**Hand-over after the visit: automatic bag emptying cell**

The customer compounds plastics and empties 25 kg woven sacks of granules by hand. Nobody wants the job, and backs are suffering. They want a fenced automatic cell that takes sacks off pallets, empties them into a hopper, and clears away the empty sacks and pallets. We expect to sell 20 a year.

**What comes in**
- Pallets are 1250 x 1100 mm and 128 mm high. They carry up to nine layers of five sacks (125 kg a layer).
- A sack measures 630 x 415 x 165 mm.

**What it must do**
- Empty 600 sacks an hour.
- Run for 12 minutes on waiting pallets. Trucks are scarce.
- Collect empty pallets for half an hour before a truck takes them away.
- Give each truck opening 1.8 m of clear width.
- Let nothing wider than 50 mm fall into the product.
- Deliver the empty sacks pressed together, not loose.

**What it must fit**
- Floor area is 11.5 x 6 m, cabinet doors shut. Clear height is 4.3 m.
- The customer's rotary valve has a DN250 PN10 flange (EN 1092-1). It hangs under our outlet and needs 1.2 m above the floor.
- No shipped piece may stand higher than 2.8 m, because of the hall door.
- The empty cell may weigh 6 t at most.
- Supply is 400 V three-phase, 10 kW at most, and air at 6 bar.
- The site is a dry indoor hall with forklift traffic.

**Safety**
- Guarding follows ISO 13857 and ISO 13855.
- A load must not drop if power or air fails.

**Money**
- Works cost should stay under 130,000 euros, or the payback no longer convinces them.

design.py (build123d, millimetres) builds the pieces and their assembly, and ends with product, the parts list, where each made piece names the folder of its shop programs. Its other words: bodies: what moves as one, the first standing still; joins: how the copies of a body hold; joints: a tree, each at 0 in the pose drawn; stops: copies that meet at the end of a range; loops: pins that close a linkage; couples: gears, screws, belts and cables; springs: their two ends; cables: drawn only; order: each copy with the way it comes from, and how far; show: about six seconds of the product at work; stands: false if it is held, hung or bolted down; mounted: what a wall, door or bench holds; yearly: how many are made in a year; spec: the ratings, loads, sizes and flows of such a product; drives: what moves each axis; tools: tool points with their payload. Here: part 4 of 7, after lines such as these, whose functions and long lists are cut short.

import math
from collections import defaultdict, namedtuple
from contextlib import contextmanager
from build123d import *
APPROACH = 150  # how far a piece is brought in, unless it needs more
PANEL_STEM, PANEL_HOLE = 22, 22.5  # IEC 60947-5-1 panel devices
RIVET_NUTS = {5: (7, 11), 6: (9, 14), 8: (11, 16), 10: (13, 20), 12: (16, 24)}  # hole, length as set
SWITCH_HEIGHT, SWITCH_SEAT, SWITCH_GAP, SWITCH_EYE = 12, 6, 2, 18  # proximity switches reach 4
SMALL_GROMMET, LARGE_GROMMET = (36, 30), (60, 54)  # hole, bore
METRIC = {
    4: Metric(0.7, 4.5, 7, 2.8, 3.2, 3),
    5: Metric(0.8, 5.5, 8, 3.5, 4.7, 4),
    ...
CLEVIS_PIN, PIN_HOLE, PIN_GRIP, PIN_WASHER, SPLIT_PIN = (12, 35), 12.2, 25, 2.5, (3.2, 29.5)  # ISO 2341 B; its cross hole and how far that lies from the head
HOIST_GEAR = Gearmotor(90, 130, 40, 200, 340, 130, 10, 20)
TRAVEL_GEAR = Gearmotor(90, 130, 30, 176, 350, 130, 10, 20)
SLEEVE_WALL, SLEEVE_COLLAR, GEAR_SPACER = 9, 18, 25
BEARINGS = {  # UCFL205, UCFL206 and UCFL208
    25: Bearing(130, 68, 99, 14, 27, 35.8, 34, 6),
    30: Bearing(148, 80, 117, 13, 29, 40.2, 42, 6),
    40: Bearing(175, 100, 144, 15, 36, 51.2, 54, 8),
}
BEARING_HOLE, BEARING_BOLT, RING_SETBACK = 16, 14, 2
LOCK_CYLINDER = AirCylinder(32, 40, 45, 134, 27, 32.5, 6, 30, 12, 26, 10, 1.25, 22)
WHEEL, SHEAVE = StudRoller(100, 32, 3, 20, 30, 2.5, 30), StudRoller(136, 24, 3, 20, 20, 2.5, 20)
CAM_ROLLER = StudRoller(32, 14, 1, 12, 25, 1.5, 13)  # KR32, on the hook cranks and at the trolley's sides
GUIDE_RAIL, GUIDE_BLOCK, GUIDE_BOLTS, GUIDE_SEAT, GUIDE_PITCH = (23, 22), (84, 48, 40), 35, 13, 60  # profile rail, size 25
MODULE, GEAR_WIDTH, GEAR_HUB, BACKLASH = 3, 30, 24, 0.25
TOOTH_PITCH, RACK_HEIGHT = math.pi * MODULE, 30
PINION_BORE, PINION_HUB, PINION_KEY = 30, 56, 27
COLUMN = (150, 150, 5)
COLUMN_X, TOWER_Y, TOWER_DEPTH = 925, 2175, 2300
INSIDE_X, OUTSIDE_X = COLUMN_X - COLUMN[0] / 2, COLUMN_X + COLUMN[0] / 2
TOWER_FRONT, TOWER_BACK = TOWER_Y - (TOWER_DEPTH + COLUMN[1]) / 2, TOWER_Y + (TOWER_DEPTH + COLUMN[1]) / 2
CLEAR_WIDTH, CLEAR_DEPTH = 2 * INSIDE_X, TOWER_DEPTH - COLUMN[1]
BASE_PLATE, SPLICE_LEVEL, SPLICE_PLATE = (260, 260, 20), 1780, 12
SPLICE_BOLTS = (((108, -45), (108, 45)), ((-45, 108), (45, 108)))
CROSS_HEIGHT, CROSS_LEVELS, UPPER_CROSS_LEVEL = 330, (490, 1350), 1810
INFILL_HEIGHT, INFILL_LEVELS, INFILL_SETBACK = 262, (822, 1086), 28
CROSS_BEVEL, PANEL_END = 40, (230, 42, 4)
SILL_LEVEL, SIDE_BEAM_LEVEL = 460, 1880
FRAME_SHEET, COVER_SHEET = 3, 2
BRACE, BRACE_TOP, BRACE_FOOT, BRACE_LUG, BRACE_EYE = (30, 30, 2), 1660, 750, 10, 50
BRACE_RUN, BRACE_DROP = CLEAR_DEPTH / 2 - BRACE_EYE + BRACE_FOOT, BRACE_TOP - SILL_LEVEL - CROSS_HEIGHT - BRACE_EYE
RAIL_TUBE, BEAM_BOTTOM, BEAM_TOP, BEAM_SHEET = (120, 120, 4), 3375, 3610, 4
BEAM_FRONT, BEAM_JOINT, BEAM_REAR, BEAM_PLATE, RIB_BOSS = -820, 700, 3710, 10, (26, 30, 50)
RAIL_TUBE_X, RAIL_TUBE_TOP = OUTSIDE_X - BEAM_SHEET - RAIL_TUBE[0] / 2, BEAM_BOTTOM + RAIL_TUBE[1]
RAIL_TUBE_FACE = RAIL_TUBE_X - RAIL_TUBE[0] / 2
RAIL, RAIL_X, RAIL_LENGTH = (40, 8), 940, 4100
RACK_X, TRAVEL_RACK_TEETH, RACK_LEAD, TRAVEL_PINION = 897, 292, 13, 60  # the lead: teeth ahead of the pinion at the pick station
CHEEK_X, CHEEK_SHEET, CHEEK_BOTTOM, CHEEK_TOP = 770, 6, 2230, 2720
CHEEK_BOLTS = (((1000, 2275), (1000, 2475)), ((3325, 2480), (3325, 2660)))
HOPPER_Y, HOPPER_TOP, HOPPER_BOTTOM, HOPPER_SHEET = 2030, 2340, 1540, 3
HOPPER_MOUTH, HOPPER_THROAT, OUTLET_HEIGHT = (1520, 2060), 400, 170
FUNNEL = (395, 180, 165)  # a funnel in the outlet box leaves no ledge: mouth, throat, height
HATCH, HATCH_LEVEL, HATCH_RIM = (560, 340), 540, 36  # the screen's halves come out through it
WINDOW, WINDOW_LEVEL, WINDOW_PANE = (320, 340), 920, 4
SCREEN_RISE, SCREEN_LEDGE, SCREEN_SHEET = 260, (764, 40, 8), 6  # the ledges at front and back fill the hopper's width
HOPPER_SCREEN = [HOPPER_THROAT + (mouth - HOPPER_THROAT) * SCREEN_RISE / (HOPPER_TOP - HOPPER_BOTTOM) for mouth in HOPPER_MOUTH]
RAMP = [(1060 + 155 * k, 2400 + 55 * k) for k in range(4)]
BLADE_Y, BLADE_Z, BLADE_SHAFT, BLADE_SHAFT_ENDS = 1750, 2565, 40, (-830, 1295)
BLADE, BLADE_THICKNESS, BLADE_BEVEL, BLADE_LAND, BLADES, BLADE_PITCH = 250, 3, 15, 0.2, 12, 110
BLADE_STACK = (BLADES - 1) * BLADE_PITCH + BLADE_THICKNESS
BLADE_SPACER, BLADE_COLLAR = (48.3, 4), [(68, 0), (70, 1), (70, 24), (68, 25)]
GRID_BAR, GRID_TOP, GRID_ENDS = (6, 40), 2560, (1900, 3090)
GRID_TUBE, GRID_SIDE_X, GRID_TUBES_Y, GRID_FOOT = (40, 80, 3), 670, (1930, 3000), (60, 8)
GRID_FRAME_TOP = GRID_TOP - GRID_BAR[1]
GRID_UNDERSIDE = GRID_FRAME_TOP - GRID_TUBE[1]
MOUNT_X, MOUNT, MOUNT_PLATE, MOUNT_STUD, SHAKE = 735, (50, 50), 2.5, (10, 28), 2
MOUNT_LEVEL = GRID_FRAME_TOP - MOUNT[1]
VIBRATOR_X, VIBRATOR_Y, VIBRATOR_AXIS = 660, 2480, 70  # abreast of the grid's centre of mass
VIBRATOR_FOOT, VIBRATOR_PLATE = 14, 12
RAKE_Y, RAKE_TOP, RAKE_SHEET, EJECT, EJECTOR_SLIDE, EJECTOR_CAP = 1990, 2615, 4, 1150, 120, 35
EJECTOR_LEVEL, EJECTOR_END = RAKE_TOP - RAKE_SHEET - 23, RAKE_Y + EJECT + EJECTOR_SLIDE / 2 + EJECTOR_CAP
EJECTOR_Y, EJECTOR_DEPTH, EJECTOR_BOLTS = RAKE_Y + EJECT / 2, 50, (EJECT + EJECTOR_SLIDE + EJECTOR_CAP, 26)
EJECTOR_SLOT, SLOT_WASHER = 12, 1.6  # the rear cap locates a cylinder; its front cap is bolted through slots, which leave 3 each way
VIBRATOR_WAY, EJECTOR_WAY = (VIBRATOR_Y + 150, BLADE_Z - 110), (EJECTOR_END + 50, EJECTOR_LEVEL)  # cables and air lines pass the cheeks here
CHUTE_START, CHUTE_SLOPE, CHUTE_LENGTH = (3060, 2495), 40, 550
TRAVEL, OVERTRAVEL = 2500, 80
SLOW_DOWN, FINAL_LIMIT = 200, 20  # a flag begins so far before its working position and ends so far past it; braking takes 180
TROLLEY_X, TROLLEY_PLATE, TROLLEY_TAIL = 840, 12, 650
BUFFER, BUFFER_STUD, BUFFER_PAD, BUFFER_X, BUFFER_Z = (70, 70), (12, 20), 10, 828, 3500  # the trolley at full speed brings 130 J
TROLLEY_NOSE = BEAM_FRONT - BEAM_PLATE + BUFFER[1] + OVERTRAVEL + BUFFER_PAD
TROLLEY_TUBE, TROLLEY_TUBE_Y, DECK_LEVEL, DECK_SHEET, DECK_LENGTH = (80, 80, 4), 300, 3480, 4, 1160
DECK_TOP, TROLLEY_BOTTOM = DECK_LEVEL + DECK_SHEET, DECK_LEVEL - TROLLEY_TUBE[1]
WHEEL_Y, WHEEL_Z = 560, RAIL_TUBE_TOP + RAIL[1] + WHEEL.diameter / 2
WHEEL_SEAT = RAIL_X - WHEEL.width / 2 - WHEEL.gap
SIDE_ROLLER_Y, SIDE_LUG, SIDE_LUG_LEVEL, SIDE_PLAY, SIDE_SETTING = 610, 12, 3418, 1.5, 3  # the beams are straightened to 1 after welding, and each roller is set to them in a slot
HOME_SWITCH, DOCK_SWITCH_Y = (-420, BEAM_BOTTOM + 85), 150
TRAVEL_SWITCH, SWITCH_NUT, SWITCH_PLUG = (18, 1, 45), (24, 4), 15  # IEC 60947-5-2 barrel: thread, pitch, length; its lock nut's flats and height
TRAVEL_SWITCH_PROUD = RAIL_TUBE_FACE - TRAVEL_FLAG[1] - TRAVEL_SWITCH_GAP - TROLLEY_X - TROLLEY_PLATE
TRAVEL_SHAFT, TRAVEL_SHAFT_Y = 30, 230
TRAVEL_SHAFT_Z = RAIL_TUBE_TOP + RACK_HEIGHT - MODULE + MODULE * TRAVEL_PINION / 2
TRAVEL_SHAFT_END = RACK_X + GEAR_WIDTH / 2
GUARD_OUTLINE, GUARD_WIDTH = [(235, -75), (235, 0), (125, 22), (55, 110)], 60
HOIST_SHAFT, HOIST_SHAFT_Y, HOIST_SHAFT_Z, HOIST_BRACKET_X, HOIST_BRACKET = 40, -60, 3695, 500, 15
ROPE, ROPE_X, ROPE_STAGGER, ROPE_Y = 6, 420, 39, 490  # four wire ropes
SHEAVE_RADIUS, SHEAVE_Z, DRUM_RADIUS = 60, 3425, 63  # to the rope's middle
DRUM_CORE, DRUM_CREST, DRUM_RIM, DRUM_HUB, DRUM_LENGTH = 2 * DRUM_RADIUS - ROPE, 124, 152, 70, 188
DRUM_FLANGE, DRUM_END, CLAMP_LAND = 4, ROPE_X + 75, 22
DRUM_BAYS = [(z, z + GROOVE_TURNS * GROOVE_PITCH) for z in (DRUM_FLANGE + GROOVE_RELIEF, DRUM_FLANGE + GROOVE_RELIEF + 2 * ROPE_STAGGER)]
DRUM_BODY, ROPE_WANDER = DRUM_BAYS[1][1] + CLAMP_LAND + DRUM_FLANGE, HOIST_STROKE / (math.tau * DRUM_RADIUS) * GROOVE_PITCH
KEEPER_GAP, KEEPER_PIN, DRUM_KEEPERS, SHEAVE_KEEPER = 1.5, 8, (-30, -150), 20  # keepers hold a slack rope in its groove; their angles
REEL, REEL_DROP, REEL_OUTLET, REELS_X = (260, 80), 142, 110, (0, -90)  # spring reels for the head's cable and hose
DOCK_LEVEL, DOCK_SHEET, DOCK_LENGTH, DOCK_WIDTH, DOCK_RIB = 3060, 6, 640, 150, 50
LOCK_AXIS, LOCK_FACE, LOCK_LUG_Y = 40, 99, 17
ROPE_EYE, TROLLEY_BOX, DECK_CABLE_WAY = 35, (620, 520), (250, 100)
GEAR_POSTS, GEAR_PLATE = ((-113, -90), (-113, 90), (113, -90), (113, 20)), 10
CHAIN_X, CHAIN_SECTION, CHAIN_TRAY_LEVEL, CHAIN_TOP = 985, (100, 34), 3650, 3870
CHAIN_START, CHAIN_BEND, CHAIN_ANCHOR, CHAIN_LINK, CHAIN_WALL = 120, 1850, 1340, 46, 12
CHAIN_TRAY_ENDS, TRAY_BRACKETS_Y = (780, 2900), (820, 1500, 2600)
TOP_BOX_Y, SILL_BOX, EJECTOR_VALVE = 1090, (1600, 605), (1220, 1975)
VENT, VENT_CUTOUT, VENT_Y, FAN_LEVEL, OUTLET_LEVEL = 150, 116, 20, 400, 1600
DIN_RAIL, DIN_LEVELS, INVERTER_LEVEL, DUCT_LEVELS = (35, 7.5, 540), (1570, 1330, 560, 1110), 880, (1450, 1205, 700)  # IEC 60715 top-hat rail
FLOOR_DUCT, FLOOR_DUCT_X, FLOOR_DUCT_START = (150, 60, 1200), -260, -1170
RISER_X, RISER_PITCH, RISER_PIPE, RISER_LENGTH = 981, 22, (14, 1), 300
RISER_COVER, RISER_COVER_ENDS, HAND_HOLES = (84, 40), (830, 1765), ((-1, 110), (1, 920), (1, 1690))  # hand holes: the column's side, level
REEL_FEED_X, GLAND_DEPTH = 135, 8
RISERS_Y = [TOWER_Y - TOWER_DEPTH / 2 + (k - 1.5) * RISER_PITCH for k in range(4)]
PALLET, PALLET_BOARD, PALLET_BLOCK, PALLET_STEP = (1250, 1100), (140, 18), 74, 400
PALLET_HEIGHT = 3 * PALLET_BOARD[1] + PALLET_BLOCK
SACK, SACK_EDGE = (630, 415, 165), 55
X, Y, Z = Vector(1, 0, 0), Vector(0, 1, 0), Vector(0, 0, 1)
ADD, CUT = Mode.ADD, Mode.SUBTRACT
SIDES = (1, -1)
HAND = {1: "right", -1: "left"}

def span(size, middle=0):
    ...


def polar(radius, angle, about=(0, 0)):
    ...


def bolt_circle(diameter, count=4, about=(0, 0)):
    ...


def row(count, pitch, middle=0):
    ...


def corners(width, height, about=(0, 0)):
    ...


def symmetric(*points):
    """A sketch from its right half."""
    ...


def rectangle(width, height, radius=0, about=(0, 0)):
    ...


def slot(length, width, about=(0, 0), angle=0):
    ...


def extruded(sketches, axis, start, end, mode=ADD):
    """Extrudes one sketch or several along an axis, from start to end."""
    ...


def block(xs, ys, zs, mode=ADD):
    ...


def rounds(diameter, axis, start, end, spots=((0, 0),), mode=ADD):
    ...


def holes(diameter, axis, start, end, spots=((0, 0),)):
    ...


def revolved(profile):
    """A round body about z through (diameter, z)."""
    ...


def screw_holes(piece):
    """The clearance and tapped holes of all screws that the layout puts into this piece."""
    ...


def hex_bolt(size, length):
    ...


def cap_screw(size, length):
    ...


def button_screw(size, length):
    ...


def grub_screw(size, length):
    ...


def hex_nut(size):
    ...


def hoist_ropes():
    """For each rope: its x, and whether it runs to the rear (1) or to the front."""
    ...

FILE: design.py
def make_emergency_stop_head():
    with BuildPart() as part:
        revolved([(24, 22), (24, 28), (48, 30), (48, 38), (30, 44)])
    return part.part


def make_isolator():
    with BuildPart() as part:
        revolved([(PANEL_STEM, -45), (PANEL_STEM, 0), (66, 0), (66, 14), (56, 18)])
        extruded(slot(62, 14), "z", 18, 36)
    return part.part


def make_beacon_stem():
    with BuildPart() as part:
        revolved([(PANEL_STEM, -18), (PANEL_STEM, 0), (50, 0), (46, 10), (22, 16), (22, 200), (68, 216), (68, 238)])
    return part.part


def make_beacon_lamp():
    with BuildPart() as part:
        revolved([(68, 238), (68, 356), (58, 362)])
    return part.part


def filter_shape(piece, depth):
    with BuildPart() as part:
        extruded(rectangle(VENT, VENT, 10), "z", 0, 6)
        extruded(rectangle(VENT_CUTOUT - 1, VENT_CUTOUT - 1, 4), "z", -depth, 0)
        holes(VENT_CUTOUT - 8, "z", -depth, 2)
        extruded([slot(40, 7, (x, y)) for x in span(48) for y in row(7, 14)], "z", 0, 6, CUT)
        screw_holes(piece)
    return part.part


def make_filter_fan():
    return filter_shape("Filter fan", 55)


def make_outlet_filter():
    return filter_shape("Outlet filter", 14)


def make_air_unit():
    with BuildPart() as part:
        extruded(rectangle(220, 50, 4), "z", 0, 4)
        for x in row(3, 58):
            extruded(rectangle(56, 66, 6, (x, 0)), "z", 4, 84)
        rounds(30, "x", *span(196), [(0, 50)])
        rounds(48, "y", -125, -33, [(29, 50)])  # filter bowl
        rounds(40, "y", 33, 90, [(29, 50)])
        rounds(42, "z", 84, 100, [(-58, 0)])  # gauge
        screw_holes("Air unit")
    return part.part


def make_regulator_knob():
    with BuildPart() as part:
        rounds(52, "y", 33, 110, [(-58, 50)])
    return part.part


def make_shut_off_knob():
    with BuildPart() as part:
        rounds(50, "y", 90, 122, [(29, 50)])
    return part.part


def make_top_hat_rail():
    with BuildPart() as part:
        width, height, length = DIN_RAIL
        extruded(symmetric((13.5, 0), (13.5, height - 1), (width / 2, height - 1), (width / 2, height), (12.5, height), (12.5, 1)), "x", *span(length))
        screw_holes("Top hat rail")
    return part.part


def main_breaker_shape(width, height, depth):
    with BuildPart() as part:
        rail, top = DIN_RAIL[0] / 2, DIN_RAIL[1]
        extruded(symmetric((height / 2, 2), (height / 2, 0.7 * depth), (height / 4, 0.7 * depth), (height / 4, depth)), "x", *span(width))
        extruded(symmetric((rail - 2, 0), (rail - 2, top - 1), (rail, top - 1), (rail, top)), "x", *span(width), CUT)
    return part.part


def make_main_breaker():
    return main_breaker_shape(72, 85, 75)


def make_branch_breaker():
    return main_breaker_shape(54, 85, 75)


def make_fuse_module():
    return main_breaker_shape(70, 85, 90)


def make_power_supply():
    return main_breaker_shape(60, 125, 120)


def make_controller():
    return main_breaker_shape(240, 100, 80)


def make_safety_controller():
    return main_breaker_shape(90, 100, 115)


def make_contactor():
    return main_breaker_shape(45, 85, 100)


def make_motor_starter():
    return main_breaker_shape(45, 120, 125)


def make_terminal_strip():
    return main_breaker_shape(480, 60, 50)


def inverter_shape(piece, width, height, depth):
    with BuildPart() as part:
        block(span(width), span(height + 30), (0, 3))
        extruded([rectangle(3, height, 0, (x, 0)) for x in row(6, (width - 3) / 5)], "z", 3, 45)  # heat sink
        extruded(rectangle(width, height, 5), "z", 45, depth)
        screw_holes(piece)
    return part.part


def make_large_inverter():
    return inverter_shape("Large inverter", 110, 230, 170)


def make_small_inverter():
    return inverter_shape("Small inverter", 76, 190, 150)


def make_braking_resistor():
    with BuildPart() as part:
        block(span(60), span(260), (0, 3))
        block(span(60), span(230), (3, 32))
        screw_holes("Braking resistor")
    return part.part


def make_wiring_duct():
    with BuildPart() as part:
        extruded(symmetric((20, 0), (20, 60), (18, 60), (18, 2)), "x", *span(DIN_RAIL[2]))
        extruded([rectangle(8, 100, 0, (x, 62)) for x in row(13, 40)], "y", -20, 20, CUT)
        screw_holes("Wiring duct")
    return part.part


def make_floor_duct():
    with BuildPart() as part:
        width, height, length = FLOOR_DUCT
        block(span(width), (0, length), (0, height))
        block(span(width - 2), (0, length), (1, height - 1), CUT)
    return part.part


# ---------------------------------------------------------------- Pallets and sacks


def make_pallet():
    with BuildPart() as part:
        (length, width), (board, thick) = PALLET, PALLET_BOARD
        columns, rows = row(3, (length - board) / 2), row(3, (width - board) / 2)
        extruded([rectangle(board, board, 0, (x, y)) for x in columns for y in rows], "z", thick, thick + PALLET_BLOCK)
        for z in (0, thick + PALLET_BLOCK):
            extruded([rectangle(length, board, 0, (0, y)) for y in rows], "z", z, z + thick)
        deck = [*row(3, 205), *[s * (length / 2 - 55 - k * 113) for s in SIDES for k in (0, 1)]]
        extruded([rectangle(110, width, 0, (x, 0)) for x in deck], "z", PALLET_HEIGHT - thick, PALLET_HEIGHT)
    return part.part


def make_sack():
    with BuildPart() as part:
        length, width, height = SACK
        extruded(rectangle(length - 2, height, SACK_EDGE, (0, height / 2)), "y", *span(width))
        extruded(rectangle(width - 2, height, SACK_EDGE, (0, height / 2)), "x", *span(length), Mode.INTERSECT)
        extruded(rectangle(length - 2, width - 2, SACK_EDGE), "z", 0, height, Mode.INTERSECT)
    return part.part


# ---------------------------------------------------------------- Screws and nuts


def make_bolt_m6x16():
    return hex_bolt(6, 16)


def make_bolt_m8x25():
    return hex_bolt(8, 25)


def make_bolt_m8x50():
    return hex_bolt(8, 50)


def make_bolt_m10x25():
    return hex_bolt(10, 25)


def make_bolt_m10x80():
    return hex_bolt(10, 80)


def make_bolt_m12x25():
    return hex_bolt(12, 25)


def make_bolt_m12x110():
    return hex_bolt(12, 110)


def make_bolt_m14x30():
    return hex_bolt(14, 30)


def make_bolt_m14x40():
    return hex_bolt(14, 40)


def make_button_screw_m4x8():
    return button_screw(4, 8)


def make_button_screw_m5x16():
    return button_screw(5, 16)


def make_button_screw_m6x16():
    return button_screw(6, 16)


def make_button_screw_m6x40():
    return button_screw(6, 40)


def make_button_screw_m10x20():
    return button_screw(10, 20)


def make_cap_screw_m4x12():
    return cap_screw(4, 12)


def make_cap_screw_m5x45():
    return cap_screw(5, 45)


def make_cap_screw_m6x20():
    return cap_screw(6, 20)


def make_cap_screw_m6x30():
    return cap_screw(6, 30)


def make_cap_screw_m6x65():
    return cap_screw(6, 65)


def make_cap_screw_m8x16():
    return cap_screw(8, 16)


def make_cap_screw_m10x30():
    return cap_screw(10, 30)


def make_nut_m5():
    return hex_nut(5)


def make_nut_m6():
    return hex_nut(6)


def make_nut_m8():
    return hex_nut(8)


def make_nut_m10():
    return hex_nut(10)


def make_nut_m12():
    return hex_nut(12)


def make_nut_m14():
    return hex_nut(14)


def make_nut_m16():
    return hex_nut(16)


def make_set_screw_m6x6():
    return grub_screw(6, 6)


def make_set_screw_m8x8():
    return grub_screw(8, 8)


# ---------------------------------------------------------------- Layout: places, fastenings and order of assembly

PLACES, HOLES, THREADS, BODIES = defaultdict(list), defaultdict(list), defaultdict(list), defaultdict(list, frame=[])
JOINS, JOINTS, STOPS, LOOPS, COUPLES, DRIVES, ORDER, MOUNTED, SPRINGS, CABLES = ([] for _ in range(10))
STEPS_OF = {}  # for each copy, the list of steps that puts it
NOW = {"origin": Location(), "body": "frame", "steps": ORDER, "groups": 0, "via": None}


def at(x=0, y=0, z=0, turn=0):
    return Location((x, y, z), (0, 0, turn))


def facing(point, axis, x_dir=None):
    """The place whose z axis points along axis."""
    return Plane(point, x_dir=x_dir or (Y if abs(axis.X) > 0.5 else X), z_dir=axis).location


def on_edge(x=0, y=0, z=0, turn=0):
    """The place of a channel that is open toward +y."""
    return at(x, y, z, turn) * Rot(-90, 0, 0)


def point_in(place, point):
    return tuple(round(v, 4) + 0.0 for v in (place * Pos(Vector(point))).position)


def way_in(place, way):
    return tuple(round(v, 7) + 0.0 for v in (place * Pos(way)).position - place.position)


def piece_of(copy):
    return copy.rpartition("-")[0]


def place_of(copy):
    return PLACES[piece_of(copy)][int(copy.rpartition("-")[2]) - 1]


def listed(copies):
    return [copies] if isinstance(copies, str) else list(copies)


@contextmanager
def station(place=Location(), body=None):
    """What is put inside is placed from this origin and moves with this body."""
    before = NOW["origin"], NOW["body"]
    NOW.update(origin=NOW["origin"] * place, body=body or NOW["body"])
    yield
    NOW["origin"], NOW["body"] = before


def step(copies, way, travel, **words):
    if NOW["via"] is not None and not words:
        words = {"path": [way_in(NOW["origin"], way * travel), NOW["via"]]}
    STEPS_OF.update(dict.fromkeys(copies, NOW["steps"]))
    NOW["steps"].append({"put": copies, **(words or {"from": way_in(NOW["origin"], way), "travel": travel})})


@contextmanager
def reached_from(move):
    """What is put inside comes round a corner, from this far off its last straight move."""
    NOW["via"] = None if move is None else way_in(NOW["origin"], move)
    yield
    NOW["via"] = None


@contextmanager
def group(name, way=Z, travel=APPROACH, via=None):
    """What is put inside is built aside, and then comes in as one."""
    outer, steps = NOW["steps"], []
    NOW.update(steps=steps, groups=NOW["groups"] + 1)
    name = f"{name} {NOW['groups']}"
    yield
    NOW["steps"] = outer
    outer.append({"group": name, "steps": steps})
    with reached_from(via):
        step(["@" + name], way, travel)


def copy_of(piece, place, body=None):
    PLACES[piece].append(NOW["origin"] * place)
    BODIES[body or NOW["body"]].append(name := f"{piece}-{len(PLACES[piece])}")
    return name


def put(piece, *places, way=Z, travel=APPROACH, body=None, **joins):
    """One step of assembly. weld=, press= or rests= name the copies that the new ones are joined to."""
    copies = [copy_of(piece, place, body) for place in places or [at()]]
    step(copies, way, travel)
    JOINS.extend([copy, other, kind] for kind, others in joins.items() for other in listed(others) for copy in copies)
    return copies if len(copies) > 1 else copies[0]


def put_unit(parts, place, way=Z, travel=APPROACH):
    """A bought unit: its pieces, each with the body that it moves with."""
    bodies = parts if isinstance(parts, dict) else dict.fromkeys(parts)
    step(copies := [copy_of(piece, place, body) for piece, body in bodies.items()], way, travel)
    return copies


def note_hole(copy, start, way, diameter, depth, tapped=False, run_out=0):
    inward = place_of(copy).inverse() * NOW["origin"]
    hole = (point_in(inward, start), way_in(inward, way), diameter, depth + run_out)
    if not any(other[:3] == hole[:3] and other[3] >= hole[3] for other in HOLES[piece_of(copy)]):
        HOLES[piece_of(copy)].append(hole)
        if tapped:
            THREADS[piece_of(copy)].append(thread(False, diameter, hole[0], point_in(inward, start + way * depth)))


def thread(male, diameter, start, end, pitch=None):
    return {"male": male, "d": diameter, "pitch": pitch or METRIC[diameter].pitch, "from": start, "to": end}


def fit_rivet_nut(size, wall, spot, way, into):
    """It is set as soon as its piece is there, before anything covers it."""
    diameter, length = RIVET_NUTS[size]
    note_hole(into, spot, -way, diameter, wall)
    nut = put(f"Rivet nut M{size} grip {wall}", facing(spot, way), way=way, travel=length + 2, crimp=into)
    steps = STEPS_OF[into]
    steps.insert(next(k for k, other in enumerate(steps, 1) if into in other.get("put", ())), NOW["steps"].pop())
    return nut


def screw(kind, size, length, spots, way, through, grip, into=None, sunk=0, behind=0, wall=0, washer=0):
    """Screws whose heads bear at spots and face way. They pass grip of metal, then enter a tapped piece or a nut;
    sunk lengthens their way in, behind that of the nuts. A wall too thin to tap takes rivet nuts, a nut over a slot a washer."""
    spots = [Vector(spot) for spot in spots]
    for k, spot in enumerate(spots):
        for copy in listed(through):
            note_hole(copy, spot, -way, METRIC[size].clearance, grip)
        if wall:
            fit_rivet_nut(size, wall, spot - way * grip, way, into)
        elif into:
            note_hole(into if isinstance(into, str) else into[k], spot - way * grip, -way, size, length - grip + 2 * METRIC[size].pitch, tapped=True)
    put(f"{kind} M{size}x{length}", *[facing(spot, way) for spot in spots], way=way, travel=sunk + length + 2)
    if washer:
        put(f"Washer M{size}", *[facing(spot - way * grip, -way) for spot in spots], way=-way, travel=length - grip + 2)
    if not into:
        put(f"Nut M{size}", *[facing(spot - way * (grip + washer), -way) for spot in spots], way=-way, travel=behind + length - grip + 2)


def screw_in_tube(size, length, spots, way, tube, section, into, wall=0, nut_behind=0):
    """Cap screws that pass a tube's outer wall by access holes at spots, and clamp only its inner wall."""
    _, depth, grip = section
    for spot in spots:
        note_hole(tube, Vector(spot), -way, METRIC[size].flats + 2, grip)
    held = ([tube, into], grip + nut_behind) if nut_behind else (tube, grip, into)
    screw("Cap screw", size, length, [Vector(spot) - way * (depth - grip) for spot in spots], way, *held, sunk=depth, wall=wall)


def set_screw(size, length, centres, way, shaft, hub, into):
    """Set screws in a hub, with their tips on the shaft; shaft and hub are diameters."""
    centres = [Vector(centre) for centre in (centres if isinstance(centres, list) else [centres])]
    for centre in centres:
        note_hole(into, centre + way * hub / 2, -way, size, (hub - shaft) / 2, tapped=True, run_out=shaft / 4)
    put(f"Set screw M{size}x{length}", *[facing(centre + way * (shaft / 2 + length), way) for centre in centres], way=way, travel=(hub - shaft) / 2 + 2)


def joint(name, kind, point, axis, travel=None, on=None, **words):
    """A joint that moves the body of the same name."""
    JOINTS.append({"name": name, "type": kind, "on": on or NOW["body"], "moves": name, "at": point_in(NOW["origin"], point),
                   "axis": way_in(NOW["origin"], axis), **({"range": list(travel)} if travel else {}), **words})
    return name


def stop(name, value, *between):
    STOPS.append({"joint": name, "at": value, "between": list(between)})


def couple(follows, driver, *between, **words):
    COUPLES.append({"follows": follows, "drive": driver, **({"between": list(between)} if between else {}), **words})


def drive(name, fixed, moving, rated, peak, speed, brake=False):
    DRIVES.append({"joint": name, "by": [fixed, moving], "rated": rated, "peak": peak, "speed": speed, "brake": brake})


def fit_grommet(spot, way, into, wall):
    note_hole(into, Vector(spot), -way, SMALL_GROMMET[0], wall)
    put("Small grommet", facing(spot, way), way=way, travel=12, press=into)


def fit_earth_stud(spot, way, onto):
    """Gives the last two points of a wire that ends on it."""
    put("Earth stud", facing(spot, way), way=way, travel=40, weld=onto)
    return [point_in(NOW["origin"], Vector(spot) + way * rise) for rise in (45, 14)]


EARTH, SWITCHES = {}, {}  # the earth studs by what they earth, the switches by what they see


def fit_switch(sees, place, onto):
    with station(place):
        switch = SWITCHES[sees] = put("Proximity switch", travel=20)
        screw("Cap screw", 4, 12, [(x, 0, SWITCH_SEAT) for x in span(16)], Z, switch, SWITCH_SEAT, onto, sunk=6)


def fit_travel_switch(s):
    """It is screwed through the trolley's side from within, and locked there."""
    with station(facing((s * TROLLEY_X, *HOME_SWITCH), X * -s)):
        note_hole(TROLLEY["side", s], Vector(), -Z, TRAVEL_SWITCH[0], TROLLEY_PLATE)
        SWITCHES["travel", s] = put("Travel switch", travel=TROLLEY_PLATE + TRAVEL_SWITCH_PROUD + 2)


def fit_gearmotor(name, gear, turns, way=Z, travel=APPROACH, brake=False):
    """A worm gearmotor on this station's z axis; turns is the body of its hollow shaft."""
    rotor = joint(f"{name.lower()} rotor", "hinge", (0, gear.centres, 0), X)
    parts = {"gearbox": None, "worm wheel": turns, "motor": None, "rotor": rotor, **({"brake": None, "encoder": None} if brake else {})}
    unit = put_unit({f"{name} {piece}": body for piece, body in parts.items()}, at(), way, travel)
    couple(rotor, turns, unit[3], unit[1], ratio=gear.ratio, unit=True)
    return unit[:4]


def lock_sleeve(gear, sleeve, turns):
    with station(body=turns):
        set_screw(8, 8, (0, 0, (gear.width + SLEEVE_COLLAR) / 2), -Y, gear.bore, gear.bore + 2 * SLEEVE_WALL, sleeve)


def bolt_gearbox(gear, case, plates, grip, length):
    screw("Bolt", gear.bolt, length, [(*spot, -gear.width / 2 - grip) for spot in bolt_circle(gear.circle)], -Z, plates, grip, case)


def fit_drive_on_posts(name, gear, turns, posts):
    """A gearmotor with its plate is pushed onto a keyed shaft and bolted to four posts."""
    put("Large key", way=X, travel=20, body=turns)
    with group(f"{name.lower()} drive", Z, 200):
        case, sleeve, motor, rotor = fit_gearmotor(name, gear, turns)
        plate = put("Gearbox plate", at(z=-gear.width / 2), way=-Z)
        bolt_gearbox(gear, case, plate, GEAR_PLATE, 25)
    lock_sleeve(gear, sleeve, turns)
    for post, spot in zip(posts, GEAR_POSTS):
        screw("Bolt", 10, 25, [(*spot, -gear.width / 2)], Z, plate, GEAR_PLATE, post)
    return motor, rotor, plate


def fit_bearing(shaft, place, turns, travel=APPROACH):
    unit, size = BEARINGS[shaft], {25: "Spindle", 30: "Small", 40: "Large"}[shaft]
    with station(place):
        housing, ring = put_unit({f"{size} bearing housing": None, f"{size} bearing ring": turns}, at(), Z if travel > 0 else -Z, abs(travel))
        with station(body=turns):
            set_screw(unit.grub, unit.grub, (0, 0, (unit.hub + unit.height) / 2), Y, shaft, unit.rim, ring)
    return housing


def bolt_bearing(shaft, place, housing, wall, thickness):
    """Thick walls are tapped, thin ones take nuts."""
    unit = BEARINGS[shaft]
    spots, grip = [(x, 0, unit.flange) for x in span(unit.bolts)], unit.flange + thickness
    with station(place):
        if thickness >= 12:
            screw("Bolt", BEARING_BOLT, 30, spots, Z, housing, unit.flange, wall)
        else:
            screw("Bolt", BEARING_BOLT, 40, spots, Z, [housing, wall], grip)


def fit_pinion(piece, place):
    """The place is the shaft's end, with z along the shaft and x toward the key."""
    with station(place):
        put("Small key", at(z=PINION_KEY), way=X, travel=20)
        pinion = put(piece, way=-Z, travel=60)
        set_screw(8, 8, (0, 0, GEAR_WIDTH + GEAR_HUB / 2), -X, PINION_BORE, PINION_HUB, pinion)
    return pinion


def fit_roller(piece, roller, point, axis, onto, travel=40):
    """A roller that turns on a joint of its own. A fully threaded stud is screwed into its piece, the others take a nut."""
    name = joint(f"{piece.lower()} {len(PLACES[piece]) + 1}", "hinge", point, axis)
    with station(facing(point, axis)):
        tyre = put_unit({f"{piece} stud": None, piece: name}, at(), Z, travel)[1]
        if roller.thread == roller.length:
            note_hole(onto, Vector(), -Z, roller.stud, roller.length + 5, tapped=True)
        else:
            put("Washer M12", facing((0, 0, -SIDE_LUG), -Z), way=-Z, travel=15)
            put(f"{piece} nut", facing((0, 0, -SIDE_LUG - PIN_WASHER), -Z), way=-Z, travel=12)
    return name, tyre


def fit_clevis_pin(spot, way, piece="Clevis pin"):
    """Its head bears at the spot; a washer and a split pin secure it."""
    with station(facing(spot, way, Z)):
        put(piece, travel=CLEVIS_PIN[1] + 2)
        put("Washer M12", facing((0, 0, -PIN_GRIP), -Z), way=-Z, travel=12)
        put("Split pin", at(z=-SPLIT_PIN[1]), way=X, travel=25)


def fit_cylinder(name, air, moves, bracket, grip, out=0):
    """An air cylinder on this station's z axis, bolted by its front face."""
    barrel, rod = copy_of(f"{name} cylinder", at()), copy_of(f"{name} piston rod", at(z=out), moves)
    step([barrel, rod], -Z, air.shoulder + air.thread_length + out + 2)
    for y in span(air.bolts):
        screw("Cap screw", air.bolt, 5 * math.ceil((grip + 1.2 * air.bolt) / 5), [(x, y, grip) for x in span(air.bolts)], Z, bracket, grip, barrel, sunk=6)
    return barrel, rod


def guide_screws(length):
    return row(length // GUIDE_PITCH + (length % GUIDE_PITCH >= 40), GUIDE_PITCH, length / 2)


def fit_guide(name, blocks, length, moves, onto):
    """A profile rail along this station's x axis. Its two runners are pushed along for the screws that they cover."""
    rail, runners = copy_of(f"{name} rail", at()), [copy_of("Runner", at(x), moves) for x in blocks]
    step([rail, *runners], Z, 60)
    for covered in (False, True):
        spots = [(x, 0, GUIDE_SEAT) for x in guide_screws(round(length)) if any(abs(x - middle) < GUIDE_PITCH for middle in blocks) == covered]
        screw("Cap screw", 6, 20, spots, Z, rail, GUIDE_SEAT, onto, sunk=GUIDE_RAIL[1] - GUIDE_SEAT)
    NOW["steps"][-1]["aside"] = dict.fromkeys(runners, way_in(NOW["origin"], X * 2 * GUIDE_PITCH))
    return runners


TOWER = {}  # copies that later groups are fixed to
CROSS_PANELS = {1: "Cross panel", -1: "Rear panel"}
PANEL_THREAD = thread(True, PANEL_STEM, (0, 0, 0), (0, 0, -16), 1.5)


def leaning(distance, level, run, rise):
    """The place of a pyramid's wall on the +y side."""
    return facing((0, distance, level), Vector(0, rise, -run).normalized(), -X)


def fit_panel_device(piece, place, wall):
    with station(place):
        device = put(piece, travel=60)
        put("Panel nut", facing((0, 0, -wall), -Z), way=-Z, travel=50)
    return device


def fit_panel(piece, level, setback, length, height, wall, columns):
    """A panel with welded ends, bolted between two columns."""
    with station(at(0, setback, level + height / 2)):
        with group("panel", -Y):
            panel = put(piece, at() if piece == "Cross panel" else on_edge())
            ends = put("Panel end", *[at(s * (length - PANEL_END[2]) / 2, wall) for s in SIDES], way=Y, weld=panel)
        for s, end, column in zip(SIDES, ends, columns):
            with reached_from(Y * 250):
                screw("Bolt", 10, 25, [(s * (length / 2 - PANEL_END[2]), wall + 24, z) for z in span(170)], X * -s, end, PANEL_END[2], column, wall=COLUMN[2])
    return panel


def lay_out_lower_frame():
    columns, lugs = {}, {}
    for end in SIDES:
        for s in SIDES:
            with station(at(0, TOWER_Y, 0, 90 - 90 * end) * at(s * COLUMN_X, -TOWER_DEPTH / 2)), group("lower column"):
                MOUNTED.append(base := put("Base plate"))
                column = columns[s * end, end] = put("Cable column" if s == end == 1 else f"Lower column {HAND[s]}", at(z=BASE_PLATE[2]), weld=base)
                TOWER["splice", s * end, end] = put("Lower splice plate", at(0, 0, SPLICE_LEVEL - SPLICE_PLATE, 45 + 45 * s), weld=column)
                lugs[s * end, end] = put("Brace lug", facing((0, COLUMN[1] / 2, BRACE_TOP), X, -Z), way=Y, weld=column)
        with station(at(0, TOWER_Y, 0, 90 - 90 * end) * at(0, TOWER_FRONT - TOWER_Y)):
            pair = [columns[s * end, end] for s in SIDES]
            for level in CROSS_LEVELS:
                fit_panel(CROSS_PANELS[end], level, 3, CLEAR_WIDTH, CROSS_HEIGHT, COVER_SHEET, pair)
            for level in INFILL_LEVELS:
                fit_panel("Infill panel", level, INFILL_SETBACK, CLEAR_WIDTH, INFILL_HEIGHT, COVER_SHEET, pair)
    for s in SIDES:
        with station(at(s * OUTSIDE_X, TOWER_Y, 0, 90 * s)):
            sill = TOWER["sill", s] = fit_panel("Sill panel", SILL_LEVEL, 3, CLEAR_DEPTH, CROSS_HEIGHT, FRAME_SHEET, [columns[s, -s], columns[s, s]])
        if s > 0:
            EARTH["tower"] = fit_earth_stud((OUTSIDE_X - 3 - FRAME_SHEET, SILL_BOX[0] - 250, SILL_BOX[1]), -X, sill)
        with station(at(s * COLUMN_X, TOWER_Y)):
            feet = {end: put("Brace lug", facing((0, end * BRACE_FOOT, SILL_LEVEL + CROSS_HEIGHT), X), weld=sill) for end in SIDES}
            for end in SIDES:
                way = X * s * end
                top, foot = Vector(0, end * (BRACE_FOOT - BRACE_RUN), BRACE_TOP), Vector(0, end * BRACE_FOOT, BRACE_TOP - BRACE_DROP)
                brace = put("Brace", facing((top + foot + way * (BRACE_LUG + BRACE[0])) / 2, (top - foot).normalized(), way), way=way)
                for eye, lug, rise in ((top, lugs[s, end], -APPROACH), (foot, feet[end], APPROACH)):
                    with reached_from(Z * rise):
                        screw_in_tube(10, 30, [eye + way * (BRACE_LUG / 2 + BRACE[0])], way, brace, BRACE, lug, nut_behind=BRACE_LUG)
        TOWER["front leg", s], TOWER["rear leg", s] = columns[s, 1], columns[s, -1]
    fit_riser(columns[1, 1])


def fit_riser(column):
    half, wall = COLUMN[0] / 2, COLUMN[2]
    with station(at(COLUMN_X, TOWER_Y - TOWER_DEPTH / 2)):
        for s, z in HAND_HOLES:
            note_hole(column, Vector(s * half, 0, z), X * -s, LARGE_GROMMET[0], wall)
            put("Large grommet", facing((s * half, 0, z), X * s), way=X * s, travel=12, press=column)
        with station(at(half, 0, sum(RISER_COVER_ENDS) / 2, -90)):
            spots = [(x, COVER_SHEET, z) for x in span(RISER_COVER[0] + 30) for z in row(3, 420)]
            screw("Button screw", 6, 16, spots, Y, put("Riser cover", way=Y), COVER_SHEET, column, wall=wall)
        for spot, way in (((-40, -half, 590), -Y), ((half, 0, 620), X)):
            screw("Bolt", 10, 25, [spot], way, [], 0, column, wall=wall)


def lay_out_hopper():
    rise = HOPPER_TOP - HOPPER_BOTTOM
    side, end = (leaning(HOPPER_THROAT / 2, 0, (mouth - HOPPER_THROAT) / 2, rise) for mouth in HOPPER_MOUTH)
    with station(at(0, HOPPER_Y, HOPPER_BOTTOM)):
        back = put("Hopper back", end)
        sides = [put("Hopper side", at(turn=-90 * s) * side, way=X * s, weld=back) for s in SIDES]
        front = put("Hopper front", at(turn=180) * end, way=-Y, weld=sides)
        seam = -2.2  # the walls' outer edges end so far under the throat
        ends = [put("Outlet wall", at(0, 0, seam, turn), way=-Z, weld=wall) for turn, wall in ((0, back), (180, front))]
        flanks = put("Outlet wall", *[at(0, 0, seam, 90 * s) for s in SIDES], way=-Z, travel=200, weld=ends)
        mouth, throat, drop = FUNNEL
        for turn, wall in zip((0, 180, 90, -90), ends + flanks):
            put("Funnel wall", at(turn=turn) * leaning(throat / 2, 2 * seam - drop, (mouth - throat) / 2, drop), way=-Z, travel=200, weld=wall)
        put("Outlet flange", at(z=seam - OUTLET_HEIGHT), way=-Z, weld=ends + flanks)
        ledges = [put("Screen ledge", at(s * HOPPER_SCREEN[0] / 2, 0, SCREEN_RISE, -90 * s), travel=rise, weld=wall) for s, wall in zip(SIDES, sides)]
        for s, wall in zip(SIDES, (back, front)):
            put("Screen ledge", at(0, s * HOPPER_SCREEN[1] / 2, SCREEN_RISE, 90 - 90 * s), travel=rise, weld=wall)
        halves = put("Hopper screen", *[at(0, y, SCREEN_RISE + SCREEN_LEDGE[2]) for y in span(HOPPER_SCREEN[1] / 2)], travel=rise, rests=ledges)
        put("Screen ledge", at(0, SCREEN_LEDGE[1] / 2, SCREEN_RISE + SCREEN_LEDGE[2] + SCREEN_SHEET), travel=rise, weld=halves[1])  # it covers the joint
        spots = [(x, y, HOPPER_SHEET) for x in row(3, (HATCH[0] + HATCH_RIM) / 2) for y in row(3, (HATCH[1] + HATCH_RIM) / 2) if x or y]
        for s, wall in zip(SIDES, sides):
            with station(at(turn=-90 * s) * side * at(0, HATCH_LEVEL, HOPPER_SHEET)):
                screw("Bolt", 6, 16, spots, Z, put("Hopper hatch"), HOPPER_SHEET, wall, wall=HOPPER_SHEET)
        fit_panel_device("Level sensor", end * at(0, WINDOW_LEVEL, HOPPER_SHEET), HOPPER_SHEET)
        with station(at(turn=180) * end * at(0, WINDOW_LEVEL, HOPPER_SHEET)):
            window, grip = [put("Window pane"), put("Window frame", at(z=WINDOW_PANE))], WINDOW_PANE + FRAME_SHEET
            screw("Cap screw", 6, 20, [(x, y, grip) for x in span(WINDOW[0] - 44) for y in row(3, WINDOW[1] / 2 - 22)], Z, window, grip, front, wall=HOPPER_SHEET)
    return dict(zip(SIDES, sides))


def lay_out_blades():
    joint("blades", "hinge", (0, BLADE_Y, BLADE_Z), X)
    with station(facing((0, BLADE_Y, BLADE_Z), X), "blades"):
        put("Blade shaft")
        for k, z in enumerate(row(BLADES, BLADE_PITCH)[::-1]):
            reach = z - BLADE_SHAFT_ENDS[0] + BLADE_PITCH
            if k:
                put("Blade spacer", at(z=z + BLADE_THICKNESS / 2), way=-Z, travel=reach)
            put("Blade", at(z=z - BLADE_THICKNESS / 2), way=-Z, travel=reach)
        for s in SIDES:
            collar = put("Blade collar", facing((0, 0, s * BLADE_STACK / 2), Z * s), way=Z * s, travel=700)
            set_screw(8, 8, (0, 0, s * (BLADE_STACK + BLADE_COLLAR[-1][1]) / 2), -X, BLADE_SHAFT, BLADE_COLLAR[1][0], collar)


def lay_out_grid():
    level = GRID_UNDERSIDE + GRID_TUBE[1] / 2
    tubes = put("Grid tube", *[at(0, y, level) for y in (*GRID_TUBES_Y, VIBRATOR_Y)])
    put("Grid bar", *[at(x, GRID_ENDS[0], GRID_FRAME_TOP) for x in row(BLADES, BLADE_PITCH)], weld=tubes)
    EARTH["grid"] = fit_earth_stud((MOUNT_X - 170, GRID_TUBES_Y[0], GRID_UNDERSIDE), -Z, tubes[0])
    for s in SIDES:
        side = put("Grid side", at(s * GRID_SIDE_X, sum(GRID_TUBES_Y) / 2, level), way=X * s, weld=tubes)
        put("Grid foot", *[at(s * MOUNT_X, y, GRID_FRAME_TOP, 90 - 90 * s) for y in GRID_TUBES_Y], weld=side)
        with station(at(s * VIBRATOR_X, VIBRATOR_Y, GRID_UNDERSIDE - VIBRATOR_PLATE, 90 * s)):
            plate = put("Vibrator plate", at(z=VIBRATOR_PLATE), way=-Z, weld=[side, tubes[-1]])
            turns = joint(f"vibrator {HAND[s]}", "hinge", (0, 0, -VIBRATOR_AXIS), X)
            motor, rotor = put_unit({"Vibrator motor": None, "Vibrator rotor": turns}, at(), -Z)
            screw("Bolt", 8, 25, [(x, y, -VIBRATOR_FOOT) for x, y in corners(100, 128)], -Z, motor, VIBRATOR_FOOT, plate)
        drive(turns, motor, rotor, 1.3, 3, 9000)


def lay_out_shaker():
    shaker = joint("shaker", "slide", (MOUNT_X, GRID_TUBES_Y[0], GRID_FRAME_TOP), Z, (-SHAKE, SHAKE))
    mounts = [(s * MOUNT_X, y) for s in SIDES for y in GRID_TUBES_Y]
    for spot in mounts:
        low, high = at(*spot, MOUNT_LEVEL), facing((*spot, GRID_FRAME_TOP), -Z)
        step([copy_of("Mount plate", low), rubber := copy_of("Grid rubber", low), copy_of("Mount plate", high, shaker)], Z, APPROACH)
        with reached_from(Y * math.copysign(200, VIBRATOR_Y - spot[1])):
            put("Nut M10", facing((*spot, MOUNT_LEVEL - CHEEK_SHEET), -Z), way=-Z, travel=MOUNT_STUD[1])
        SPRINGS.append({"copy": rubber, "from": ["frame", (*spot, MOUNT_LEVEL + MOUNT_PLATE)], "to": [shaker, (*spot, GRID_FRAME_TOP - MOUNT_PLATE)]})
    with station(body=shaker):
        with group("shaker grid", Z, 450):
            lay_out_grid()
        put("Nut M10", *[at(*spot, GRID_FRAME_TOP + GRID_FOOT[1]) for spot in mounts], travel=MOUNT_STUD[1])


def lay_out_ejector(cheeks):
    ejector, slides = joint("ejector", "slide", (CHEEK_X - 40, RAKE_Y, EJECTOR_LEVEL), Y, (0, EJECT)), {}
    for s in SIDES:
        with station(at(s * CHEEK_X, EJECTOR_Y, EJECTOR_LEVEL, 90 + 90 * s)):
            barrel, slides[s] = copy_of("Ejector cylinder", at()), copy_of("Ejector slide", at(0, s * EJECT / 2), ejector)
            step([barrel, slides[s]], Z, APPROACH)
            front, rear = ([(end * s * EJECTOR_BOLTS[0] / 2, z) for z in span(EJECTOR_BOLTS[1])] for end in SIDES)
            screw("Cap screw", 6, 65, [(EJECTOR_DEPTH, *spot) for spot in rear], X, barrel, EJECTOR_DEPTH, cheeks[s])
            screw("Cap screw", 6, 65, [(EJECTOR_DEPTH, *spot) for spot in front], X, barrel, EJECTOR_DEPTH + CHEEK_SHEET, washer=SLOT_WASHER)
    with station(at(0, RAKE_Y, RAKE_TOP), ejector):
        rake = put("Rake")
        for s in SIDES:
            screw("Button screw", 6, 16, [(s * (CHEEK_X - 60), y, 0) for y in (-24, 18)], Z, rake, RAKE_SHEET, slides[s])
    drive(ejector, barrel, slides[-1], 420, 590, 500)
    for end in (0, EJECT):
        stop(ejector, end, slides[-1], barrel)

def lay_out_cutter_box():
    cheeks = {}

    def fit_cheek(s, travel):
        with group("cutter cheek", X * s, travel):
            cheeks[s] = put(f"Cutter cheek {HAND[s]}", at(s * CHEEK_X, BLADE_Y, BLADE_Z))
            put("Grid bracket", *[at(s * MOUNT_X, y, MOUNT_LEVEL, 90 - 90 * s) for y in GRID_TUBES_Y], way=X * -s, weld=cheeks[s])
            put("Cheek spacer", *[facing((s * (CHEEK_X + CHEEK_SHEET), *spot), X * s) for pair in CHEEK_BOLTS for spot in pair], way=X * s, weld=cheeks[s])
            if s > 0:
                EARTH["cheek"] = fit_earth_stud((CHEEK_X, GRID_TUBES_Y[0] + 120, MOUNT_LEVEL - 30), -X, cheeks[s])

    fit_cheek(1, APPROACH)
    with group("hopper", -X):
        walls = lay_out_hopper()
    axles = [put_unit({"Ramp roller axle": None, "Ramp roller": joint(f"ramp roller {k}", "hinge", (0, *spot), X)}, facing((0, *spot), X), -X)[0]
             for k, spot in enumerate(RAMP, 1)]
    fit_cheek(-1, APPROACH)
    with group("blade shaft", Z, 300):
        lay_out_blades()
    for s in SIDES:
        outside = s * (CHEEK_X + CHEEK_SHEET)
        screw("Bolt", 8, 25, [(s * (CHEEK_X - HOPPER_SHEET), y, HOPPER_TOP + 45) for y in row(4, 440, HOPPER_Y)], X * -s, [walls[s], cheeks[s]], HOPPER_SHEET + CHEEK_SHEET)
        for axle, spot in zip(axles, RAMP):
            screw("Bolt", 12, 25, [(outside, *spot)], X * s, cheeks[s], CHEEK_SHEET, axle)
        place = facing((outside, BLADE_Y, BLADE_Z), X * s, Y * -s)
        bolt_bearing(BLADE_SHAFT, place, fit_bearing(BLADE_SHAFT, place, "blades", 550), cheeks[s], CHEEK_SHEET)
    with station(Location((0, *CHUTE_START), (-CHUTE_SLOPE, 0, 0))):
        chute = put("Chute")
        for s in SIDES:
            screw("Bolt", 8, 25, [(s * (CHEEK_X - COVER_SHEET), y, 55) for y in (50, 300)], X * -s, [chute, cheeks[s]], COVER_SHEET + CHEEK_SHEET)
    for s in SIDES:
        put("Small grommet", *[facing((s * (CHEEK_X + CHEEK_SHEET), *spot), X * s) for spot in (VIBRATOR_WAY, EJECTOR_WAY)], way=X * s, press=cheeks[s])
    lay_out_shaker()
    lay_out_ejector(cheeks)
    return cheeks


def lay_out_side_frame(s):
    """Two upper columns, the side panel and the gantry beam, welded as one."""
    turn, columns, plates = 90 - 90 * s, {}, {}
    panel = TOWER["side panel", s] = put("Side panel", on_edge(s * OUTSIDE_X, TOWER_Y, SIDE_BEAM_LEVEL + CROSS_HEIGHT / 2, 90 * s))
    for end, name in zip(SIDES, ("front", "rear")):
        with station(at(s * COLUMN_X, TOWER_Y - end * TOWER_DEPTH / 2, SPLICE_LEVEL)):
            columns[end] = put(f"Upper column {name} {HAND[s]}", at(z=SPLICE_PLATE), way=Y * -end, weld=panel)
            plates[end] = put("Upper splice plate", at(turn=135 - 90 * end + 45 * s * end), way=-Z, weld=columns[end])
    tube = TOWER["rail tube", s] = put(f"Rail tube {HAND[s]}", at(s * RAIL_TUBE_X, 0, BEAM_BOTTOM + RAIL_TUBE[1] / 2), weld=columns.values())
    TOWER["rail", s] = put("Running rail", at(s * RAIL_X, BEAM_FRONT, RAIL_TUBE_TOP), weld=tube)
    with station(at(s * OUTSIDE_X, 0, BEAM_BOTTOM)):
        put("Front fascia", at(0, (BEAM_FRONT + BEAM_JOINT) / 2, 0, turn), way=X * s, weld=tube)
        rib = put("Lifting rib", at(0, BEAM_JOINT + BEAM_PLATE / 2, 0, turn), way=X * s, weld=tube)
        fascia = put("Rear fascia", at(0, (BEAM_JOINT + BEAM_PLATE + BEAM_REAR) / 2, 0, turn), way=X * s, weld=tube)
        with station(at(s * RIB_BOSS[0] / 2, BEAM_JOINT - RIB_BOSS[1], RIB_BOSS[2] / 2)):
            screw("Bolt", 8, 50, [(0, 0, 0)], -Y, [put("Rib boss", way=X * s, weld=rib), rib], RIB_BOSS[1] + BEAM_PLATE)
        for end, y in zip(SIDES, (BEAM_FRONT, BEAM_REAR)):
            TOWER["end plate", s, end] = put("Beam end plate", at(0, y - end * BEAM_PLATE / 2, 0, turn), way=Y * -end, weld=tube)
    flag_y = HOME_SWITCH[0] + (0 if s > 0 else TRAVEL) + s * (SLOW_DOWN - FINAL_LIMIT) / 2
    put("Travel flag", facing((s * RAIL_TUBE_FACE, flag_y, HOME_SWITCH[1]), X * -s, Z), way=X * -s, weld=tube)
    if s > 0:
        for y in RISERS_Y:
            note_hole(tube, Vector(RISER_X, y, BEAM_BOTTOM), Z, RISER_PIPE[0] + 0.25, RAIL_TUBE[1])
        put("Riser pipe", *[at(RISER_X, y, CHAIN_TRAY_LEVEL + FRAME_SHEET - 0.5) for y in RISERS_Y], travel=RISER_LENGTH + 10, weld=tube)
        TOWER["tray brackets"] = put("Tray bracket", *[at(OUTSIDE_X, y, CHAIN_TRAY_LEVEL) for y in TRAY_BRACKETS_Y], way=X, weld=fascia)
    buffer_y = TROLLEY_TAIL + BUFFER_PAD + TRAVEL + OVERTRAVEL + BUFFER[1]
    bracket = put("Buffer bracket", at(s * RAIL_TUBE_FACE, buffer_y + 7.5, BEAM_BOTTOM, turn), way=X * -s, weld=tube)
    note_hole(bracket, Vector(s * BUFFER_X, buffer_y, BUFFER_Z), Y, BUFFER_STUD[0], 15, tapped=True)
    TOWER["rear buffer", s] = put("Buffer", facing((s * BUFFER_X, buffer_y, BUFFER_Z), -Y), way=-Y)
    rack = TOWER["rack", s] = put("Travel rack", at(s * RACK_X, TRAVEL_SHAFT_Y - RACK_LEAD * TOOTH_PITCH, RAIL_TUBE_TOP, 90))
    screw_in_tube(8, 16, [(s * RACK_X, y, BEAM_BOTTOM) for y in row(6, 500, 1480)], -Z, tube, RAIL_TUBE, rack)
    return columns, plates


def lay_out_tower():
    """The machine ships in two parts: the black lower frame, and the grey upper half with all that it carries."""
    lay_out_lower_frame()
    columns, plates = {}, {}
    with group("upper half", Z, 600):
        cheeks = TOWER["cheeks"] = lay_out_cutter_box()
        for s in SIDES:
            with group("side frame", X * s, 500):
                columns[s], plates[s] = lay_out_side_frame(s)
            for end, pair in zip(SIDES, CHEEK_BOLTS):
                screw("Bolt", 12, 110, [(s * CHEEK_X, *spot) for spot in pair], X * -s, cheeks[s], INSIDE_X - CHEEK_X, columns[s][end], wall=COLUMN[2])
        for end in SIDES:
            with station(at(0, TOWER_Y, 0, 90 - 90 * end) * at(0, TOWER_FRONT - TOWER_Y)):
                fit_panel(CROSS_PANELS[end], UPPER_CROSS_LEVEL, 3, CLEAR_WIDTH, CROSS_HEIGHT, COVER_SHEET, [columns[s * end][end] for s in SIDES])
    TOWER["columns"] = columns
    for s in SIDES:
        for end in SIDES:
            with station(place_of(TOWER["splice", s, end])):
                for pair in SPLICE_BOLTS:
                    screw("Bolt", 12, 25, [(*spot, 0) for spot in pair], -Z, TOWER["splice", s, end], SPLICE_PLATE, plates[s][end])


TROLLEY = {}


def lay_out_trolley_frame():
    tubes = put("Trolley tube", *[at(0, s * TROLLEY_TUBE_Y, DECK_LEVEL - TROLLEY_TUBE[1] / 2) for s in SIDES])
    deck = put("Trolley deck", at(z=DECK_LEVEL), weld=tubes)
    rollers, locks = [], []
    for s in SIDES:
        turn = 90 - 90 * s
        side = TROLLEY["side", s] = put("Trolley side", at(s * (TROLLEY_X + TROLLEY_PLATE / 2), 0, DECK_LEVEL), way=X * s, weld=[deck, *tubes])
        for end, y in zip(SIDES, (TROLLEY_TAIL, TROLLEY_NOSE)):
            TROLLEY["pad", s, end] = put("Buffer pad", facing((s * BUFFER_X, y, BUFFER_Z), Y * end), way=Y * end, weld=side)
            boss = put("Wheel boss", facing((s * (TROLLEY_X + TROLLEY_PLATE), end * WHEEL_Y, WHEEL_Z), X * s), way=X * s, weld=side)
            rollers.append((TOWER["rail", s], "Wheel", WHEEL, (s * WHEEL_SEAT, end * WHEEL_Y, WHEEL_Z), X * s, boss))
            spot = s * (RAIL_TUBE_FACE - SIDE_PLAY - CAM_ROLLER.diameter / 2), end * SIDE_ROLLER_Y, SIDE_LUG_LEVEL
            rollers.append((None, "Cam roller", CAM_ROLLER, spot, -Z, put("Side roller lug", at(*spot, turn), way=-Z, weld=side)))
        with station(at(s * HOIST_BRACKET_X, HOIST_SHAFT_Y, DECK_TOP, turn)):
            bracket = TROLLEY["bracket", s] = put("Hoist bracket", weld=deck)
            put("Hoist gusset", *[at(HOIST_BRACKET, y) for y in span(220)], weld=[deck, bracket])
        put("Drum keeper", *[facing((s * DRUM_END, HOIST_SHAFT_Y, HOIST_SHAFT_Z), X * -s, Vector(0, *polar(1, angle))) for angle in DRUM_KEEPERS], weld=bracket)
        with station(at(s * ROPE_X, 0, DOCK_LEVEL)):
            hanger = TROLLEY["dock", s] = put("Dock hanger", way=-Z, weld=tubes)
            put("Dock rib", *[at(x) for x in span(DOCK_WIDTH - 3 * DOCK_SHEET)], weld=hanger)
            put("Lock lug", *[at(0, y) for y in span(2 * LOCK_LUG_Y)], weld=hanger)
            locks.append(put("Lock cylinder lug", at(0, 5 - LOCK_FACE), weld=hanger))
    for x, end in hoist_ropes():
        seat, y = x - SHEAVE.width / 2 - SHEAVE.gap, end * (ROPE_Y - SHEAVE_RADIUS)
        lug = put("Sheave lug", at(seat - SHEAVE.length / 2, y, SHEAVE_Z), way=-Z, weld=deck)
        out, up = polar((SHEAVE.diameter + KEEPER_PIN) / 2 + KEEPER_GAP, SHEAVE_KEEPER)
        screw("Bolt", KEEPER_PIN, 50, [(seat - SHEAVE.length, y + end * out, SHEAVE_Z + up)], -X, [], 0, lug)  # the rope's keeper
        rollers.append((None, "Sheave", SHEAVE, (seat, y, SHEAVE_Z), X, lug))
    TROLLEY["Hoist"] = put("Hoist torque plate", at(-HOIST_GEAR.width / 2, HOIST_SHAFT_Y, DECK_TOP), weld=deck)
    TROLLEY["Travel"] = put("Travel torque plate", at(-TRAVEL_GEAR.width / 2, TRAVEL_SHAFT_Y, DECK_TOP), weld=deck)
    TROLLEY["arm"] = put("Chain arm", at(0, CHAIN_START, DECK_TOP), weld=deck)
    for track, *roller in rollers:
        name, tyre = fit_roller(*roller)
        if track:
            couple(name, "travel", tyre, track, friction=True)
    put("Large grommet", at(*DECK_CABLE_WAY, DECK_TOP), press=deck)
    for s, x, piece in zip(SIDES, REELS_X, ("Cable reel", "Hose reel")):
        fit_grommet((REEL_FEED_X, -s * REEL_OUTLET, DECK_TOP), Z, deck, DECK_SHEET)
        with station(at(x, -s * REEL_OUTLET, DECK_LEVEL, 90 - 90 * s)):
            screw("Cap screw", 8, 16, [(0, y, DECK_SHEET) for y in span(120)], Z, deck, DECK_SHEET, put(piece, way=-Z))
    box = put("Trolley box", at(*TROLLEY_BOX, DECK_TOP))
    screw("Bolt", 6, 16, [(x, TROLLEY_BOX[1], DECK_TOP + 3) for x in span(328, TROLLEY_BOX[0])], Z, box, 3, deck, wall=DECK_SHEET)
    for s in SIDES:  # the right one sees the front end of the travel, the left one the rear end
        fit_travel_switch(s)
    fit_switch("dock", facing((ROPE_X, DOCK_SWITCH_Y, DOCK_LEVEL), -Z), TROLLEY["dock", 1])
    for s, lug in zip(SIDES, locks):
        with station(facing((s * ROPE_X, -LOCK_FACE, DOCK_LEVEL + LOCK_AXIS), Y, -X)), reached_from(Y * 120):
            lock = joint(f"lock {HAND[s]}", "slide", (0, 0, 0), Z, (0, LOCK_CYLINDER.stroke))
            barrel, rod = fit_cylinder("Lock", LOCK_CYLINDER, lock, lug, 10)
            put("Lock pin", at(z=LOCK_CYLINDER.shoulder), travel=110, body=lock)
        drive(lock, barrel, rod, 340, 483, 200)
        for end in (0, LOCK_CYLINDER.stroke):
            stop(lock, end, rod, barrel)


def fit_cross_shaft(name, gear, y, z, end, walls, thickness, seats, fit_ends):
    """A cross shaft is dressed on the bench and lowered into its slots; its motor points to the rear (end 1) or to the front.
    The bearings shift by 1 on their bolts, which sets the pinions' backlash."""
    turns = joint(f"{name.lower()} shaft", "hinge", (0, y, z), X)
    with station(facing((0, y, z), X, Y * end)):
        with group(f"{name.lower()} drive", Y * end, 300):
            put(f"{name} shaft", body=turns)
            put({30: "Small key", 40: "Large key"}[gear.bore], way=X, travel=20, body=turns)
            case, sleeve, motor, rotor = fit_gearmotor(name, gear, turns, Z, 1000, brake=True)
            lock_sleeve(gear, sleeve, turns)
            housings = [fit_ends(s, seat, turns) for s, seat in zip(SIDES, seats)]
        bolt_gearbox(gear, case, TROLLEY[name], TROLLEY_PLATE, 25)
        for seat, housing, wall in zip(seats, housings, walls):
            bolt_bearing(gear.bore, seat, housing, wall, thickness)
    return motor, rotor


def fit_travel_end(s, seat, turns):
    housing = fit_bearing(TRAVEL_SHAFT, seat, turns, -APPROACH)
    with station(body=turns):
        TROLLEY["pinion", s] = fit_pinion("Travel pinion", facing((0, 0, s * TRAVEL_SHAFT_END), Z * -s))
    return housing


def fit_hoist_end(s, seat, turns):
    with station(facing((0, 0, s * DRUM_END), Z * -s), turns):
        put("Large key", at(z=DRUM_END - ROPE_X), way=X, travel=20)
        drum = TROLLEY["drum", s] = put(f"Rope drum {HAND[s]}", way=-Z, travel=280)
        set_screw(8, 8, (0, 0, (DRUM_BODY + DRUM_LENGTH) / 2), -X, HOIST_SHAFT, DRUM_HUB, drum)
        for _, end in DRUM_BAYS:
            for turn in (45, 135):  # two clamps on each rope's end
                with station(at(0, 0, end + CLAMP_LAND / 2, turn)):
                    screw("Bolt", 8, 25, [(DRUM_CORE / 2 + 8, 0, 0)], X, put("Rope clamp", way=X), 7.5, drum)
    return fit_bearing(HOIST_SHAFT, seat, turns)


def fit_pinion_guard(s):
    with station(at(s * (TROLLEY_X + TROLLEY_PLATE), TRAVEL_SHAFT_Y, TRAVEL_SHAFT_Z, 90 - 90 * s)):
        with group("pinion guard", Z, 120, via=Vector(0, s * 100, 60)):
            back = put("Guard back")
            put("Guard face", at(FRAME_SHEET + GUARD_WIDTH), way=X, weld=put("Guard band", at(FRAME_SHEET), way=X, weld=back))
        screw("Cap screw", 6, 30, [(-TROLLEY_PLATE, y, -45) for y in span(340)], -X, TROLLEY["side", s], TROLLEY_PLATE, back, wall=FRAME_SHEET)
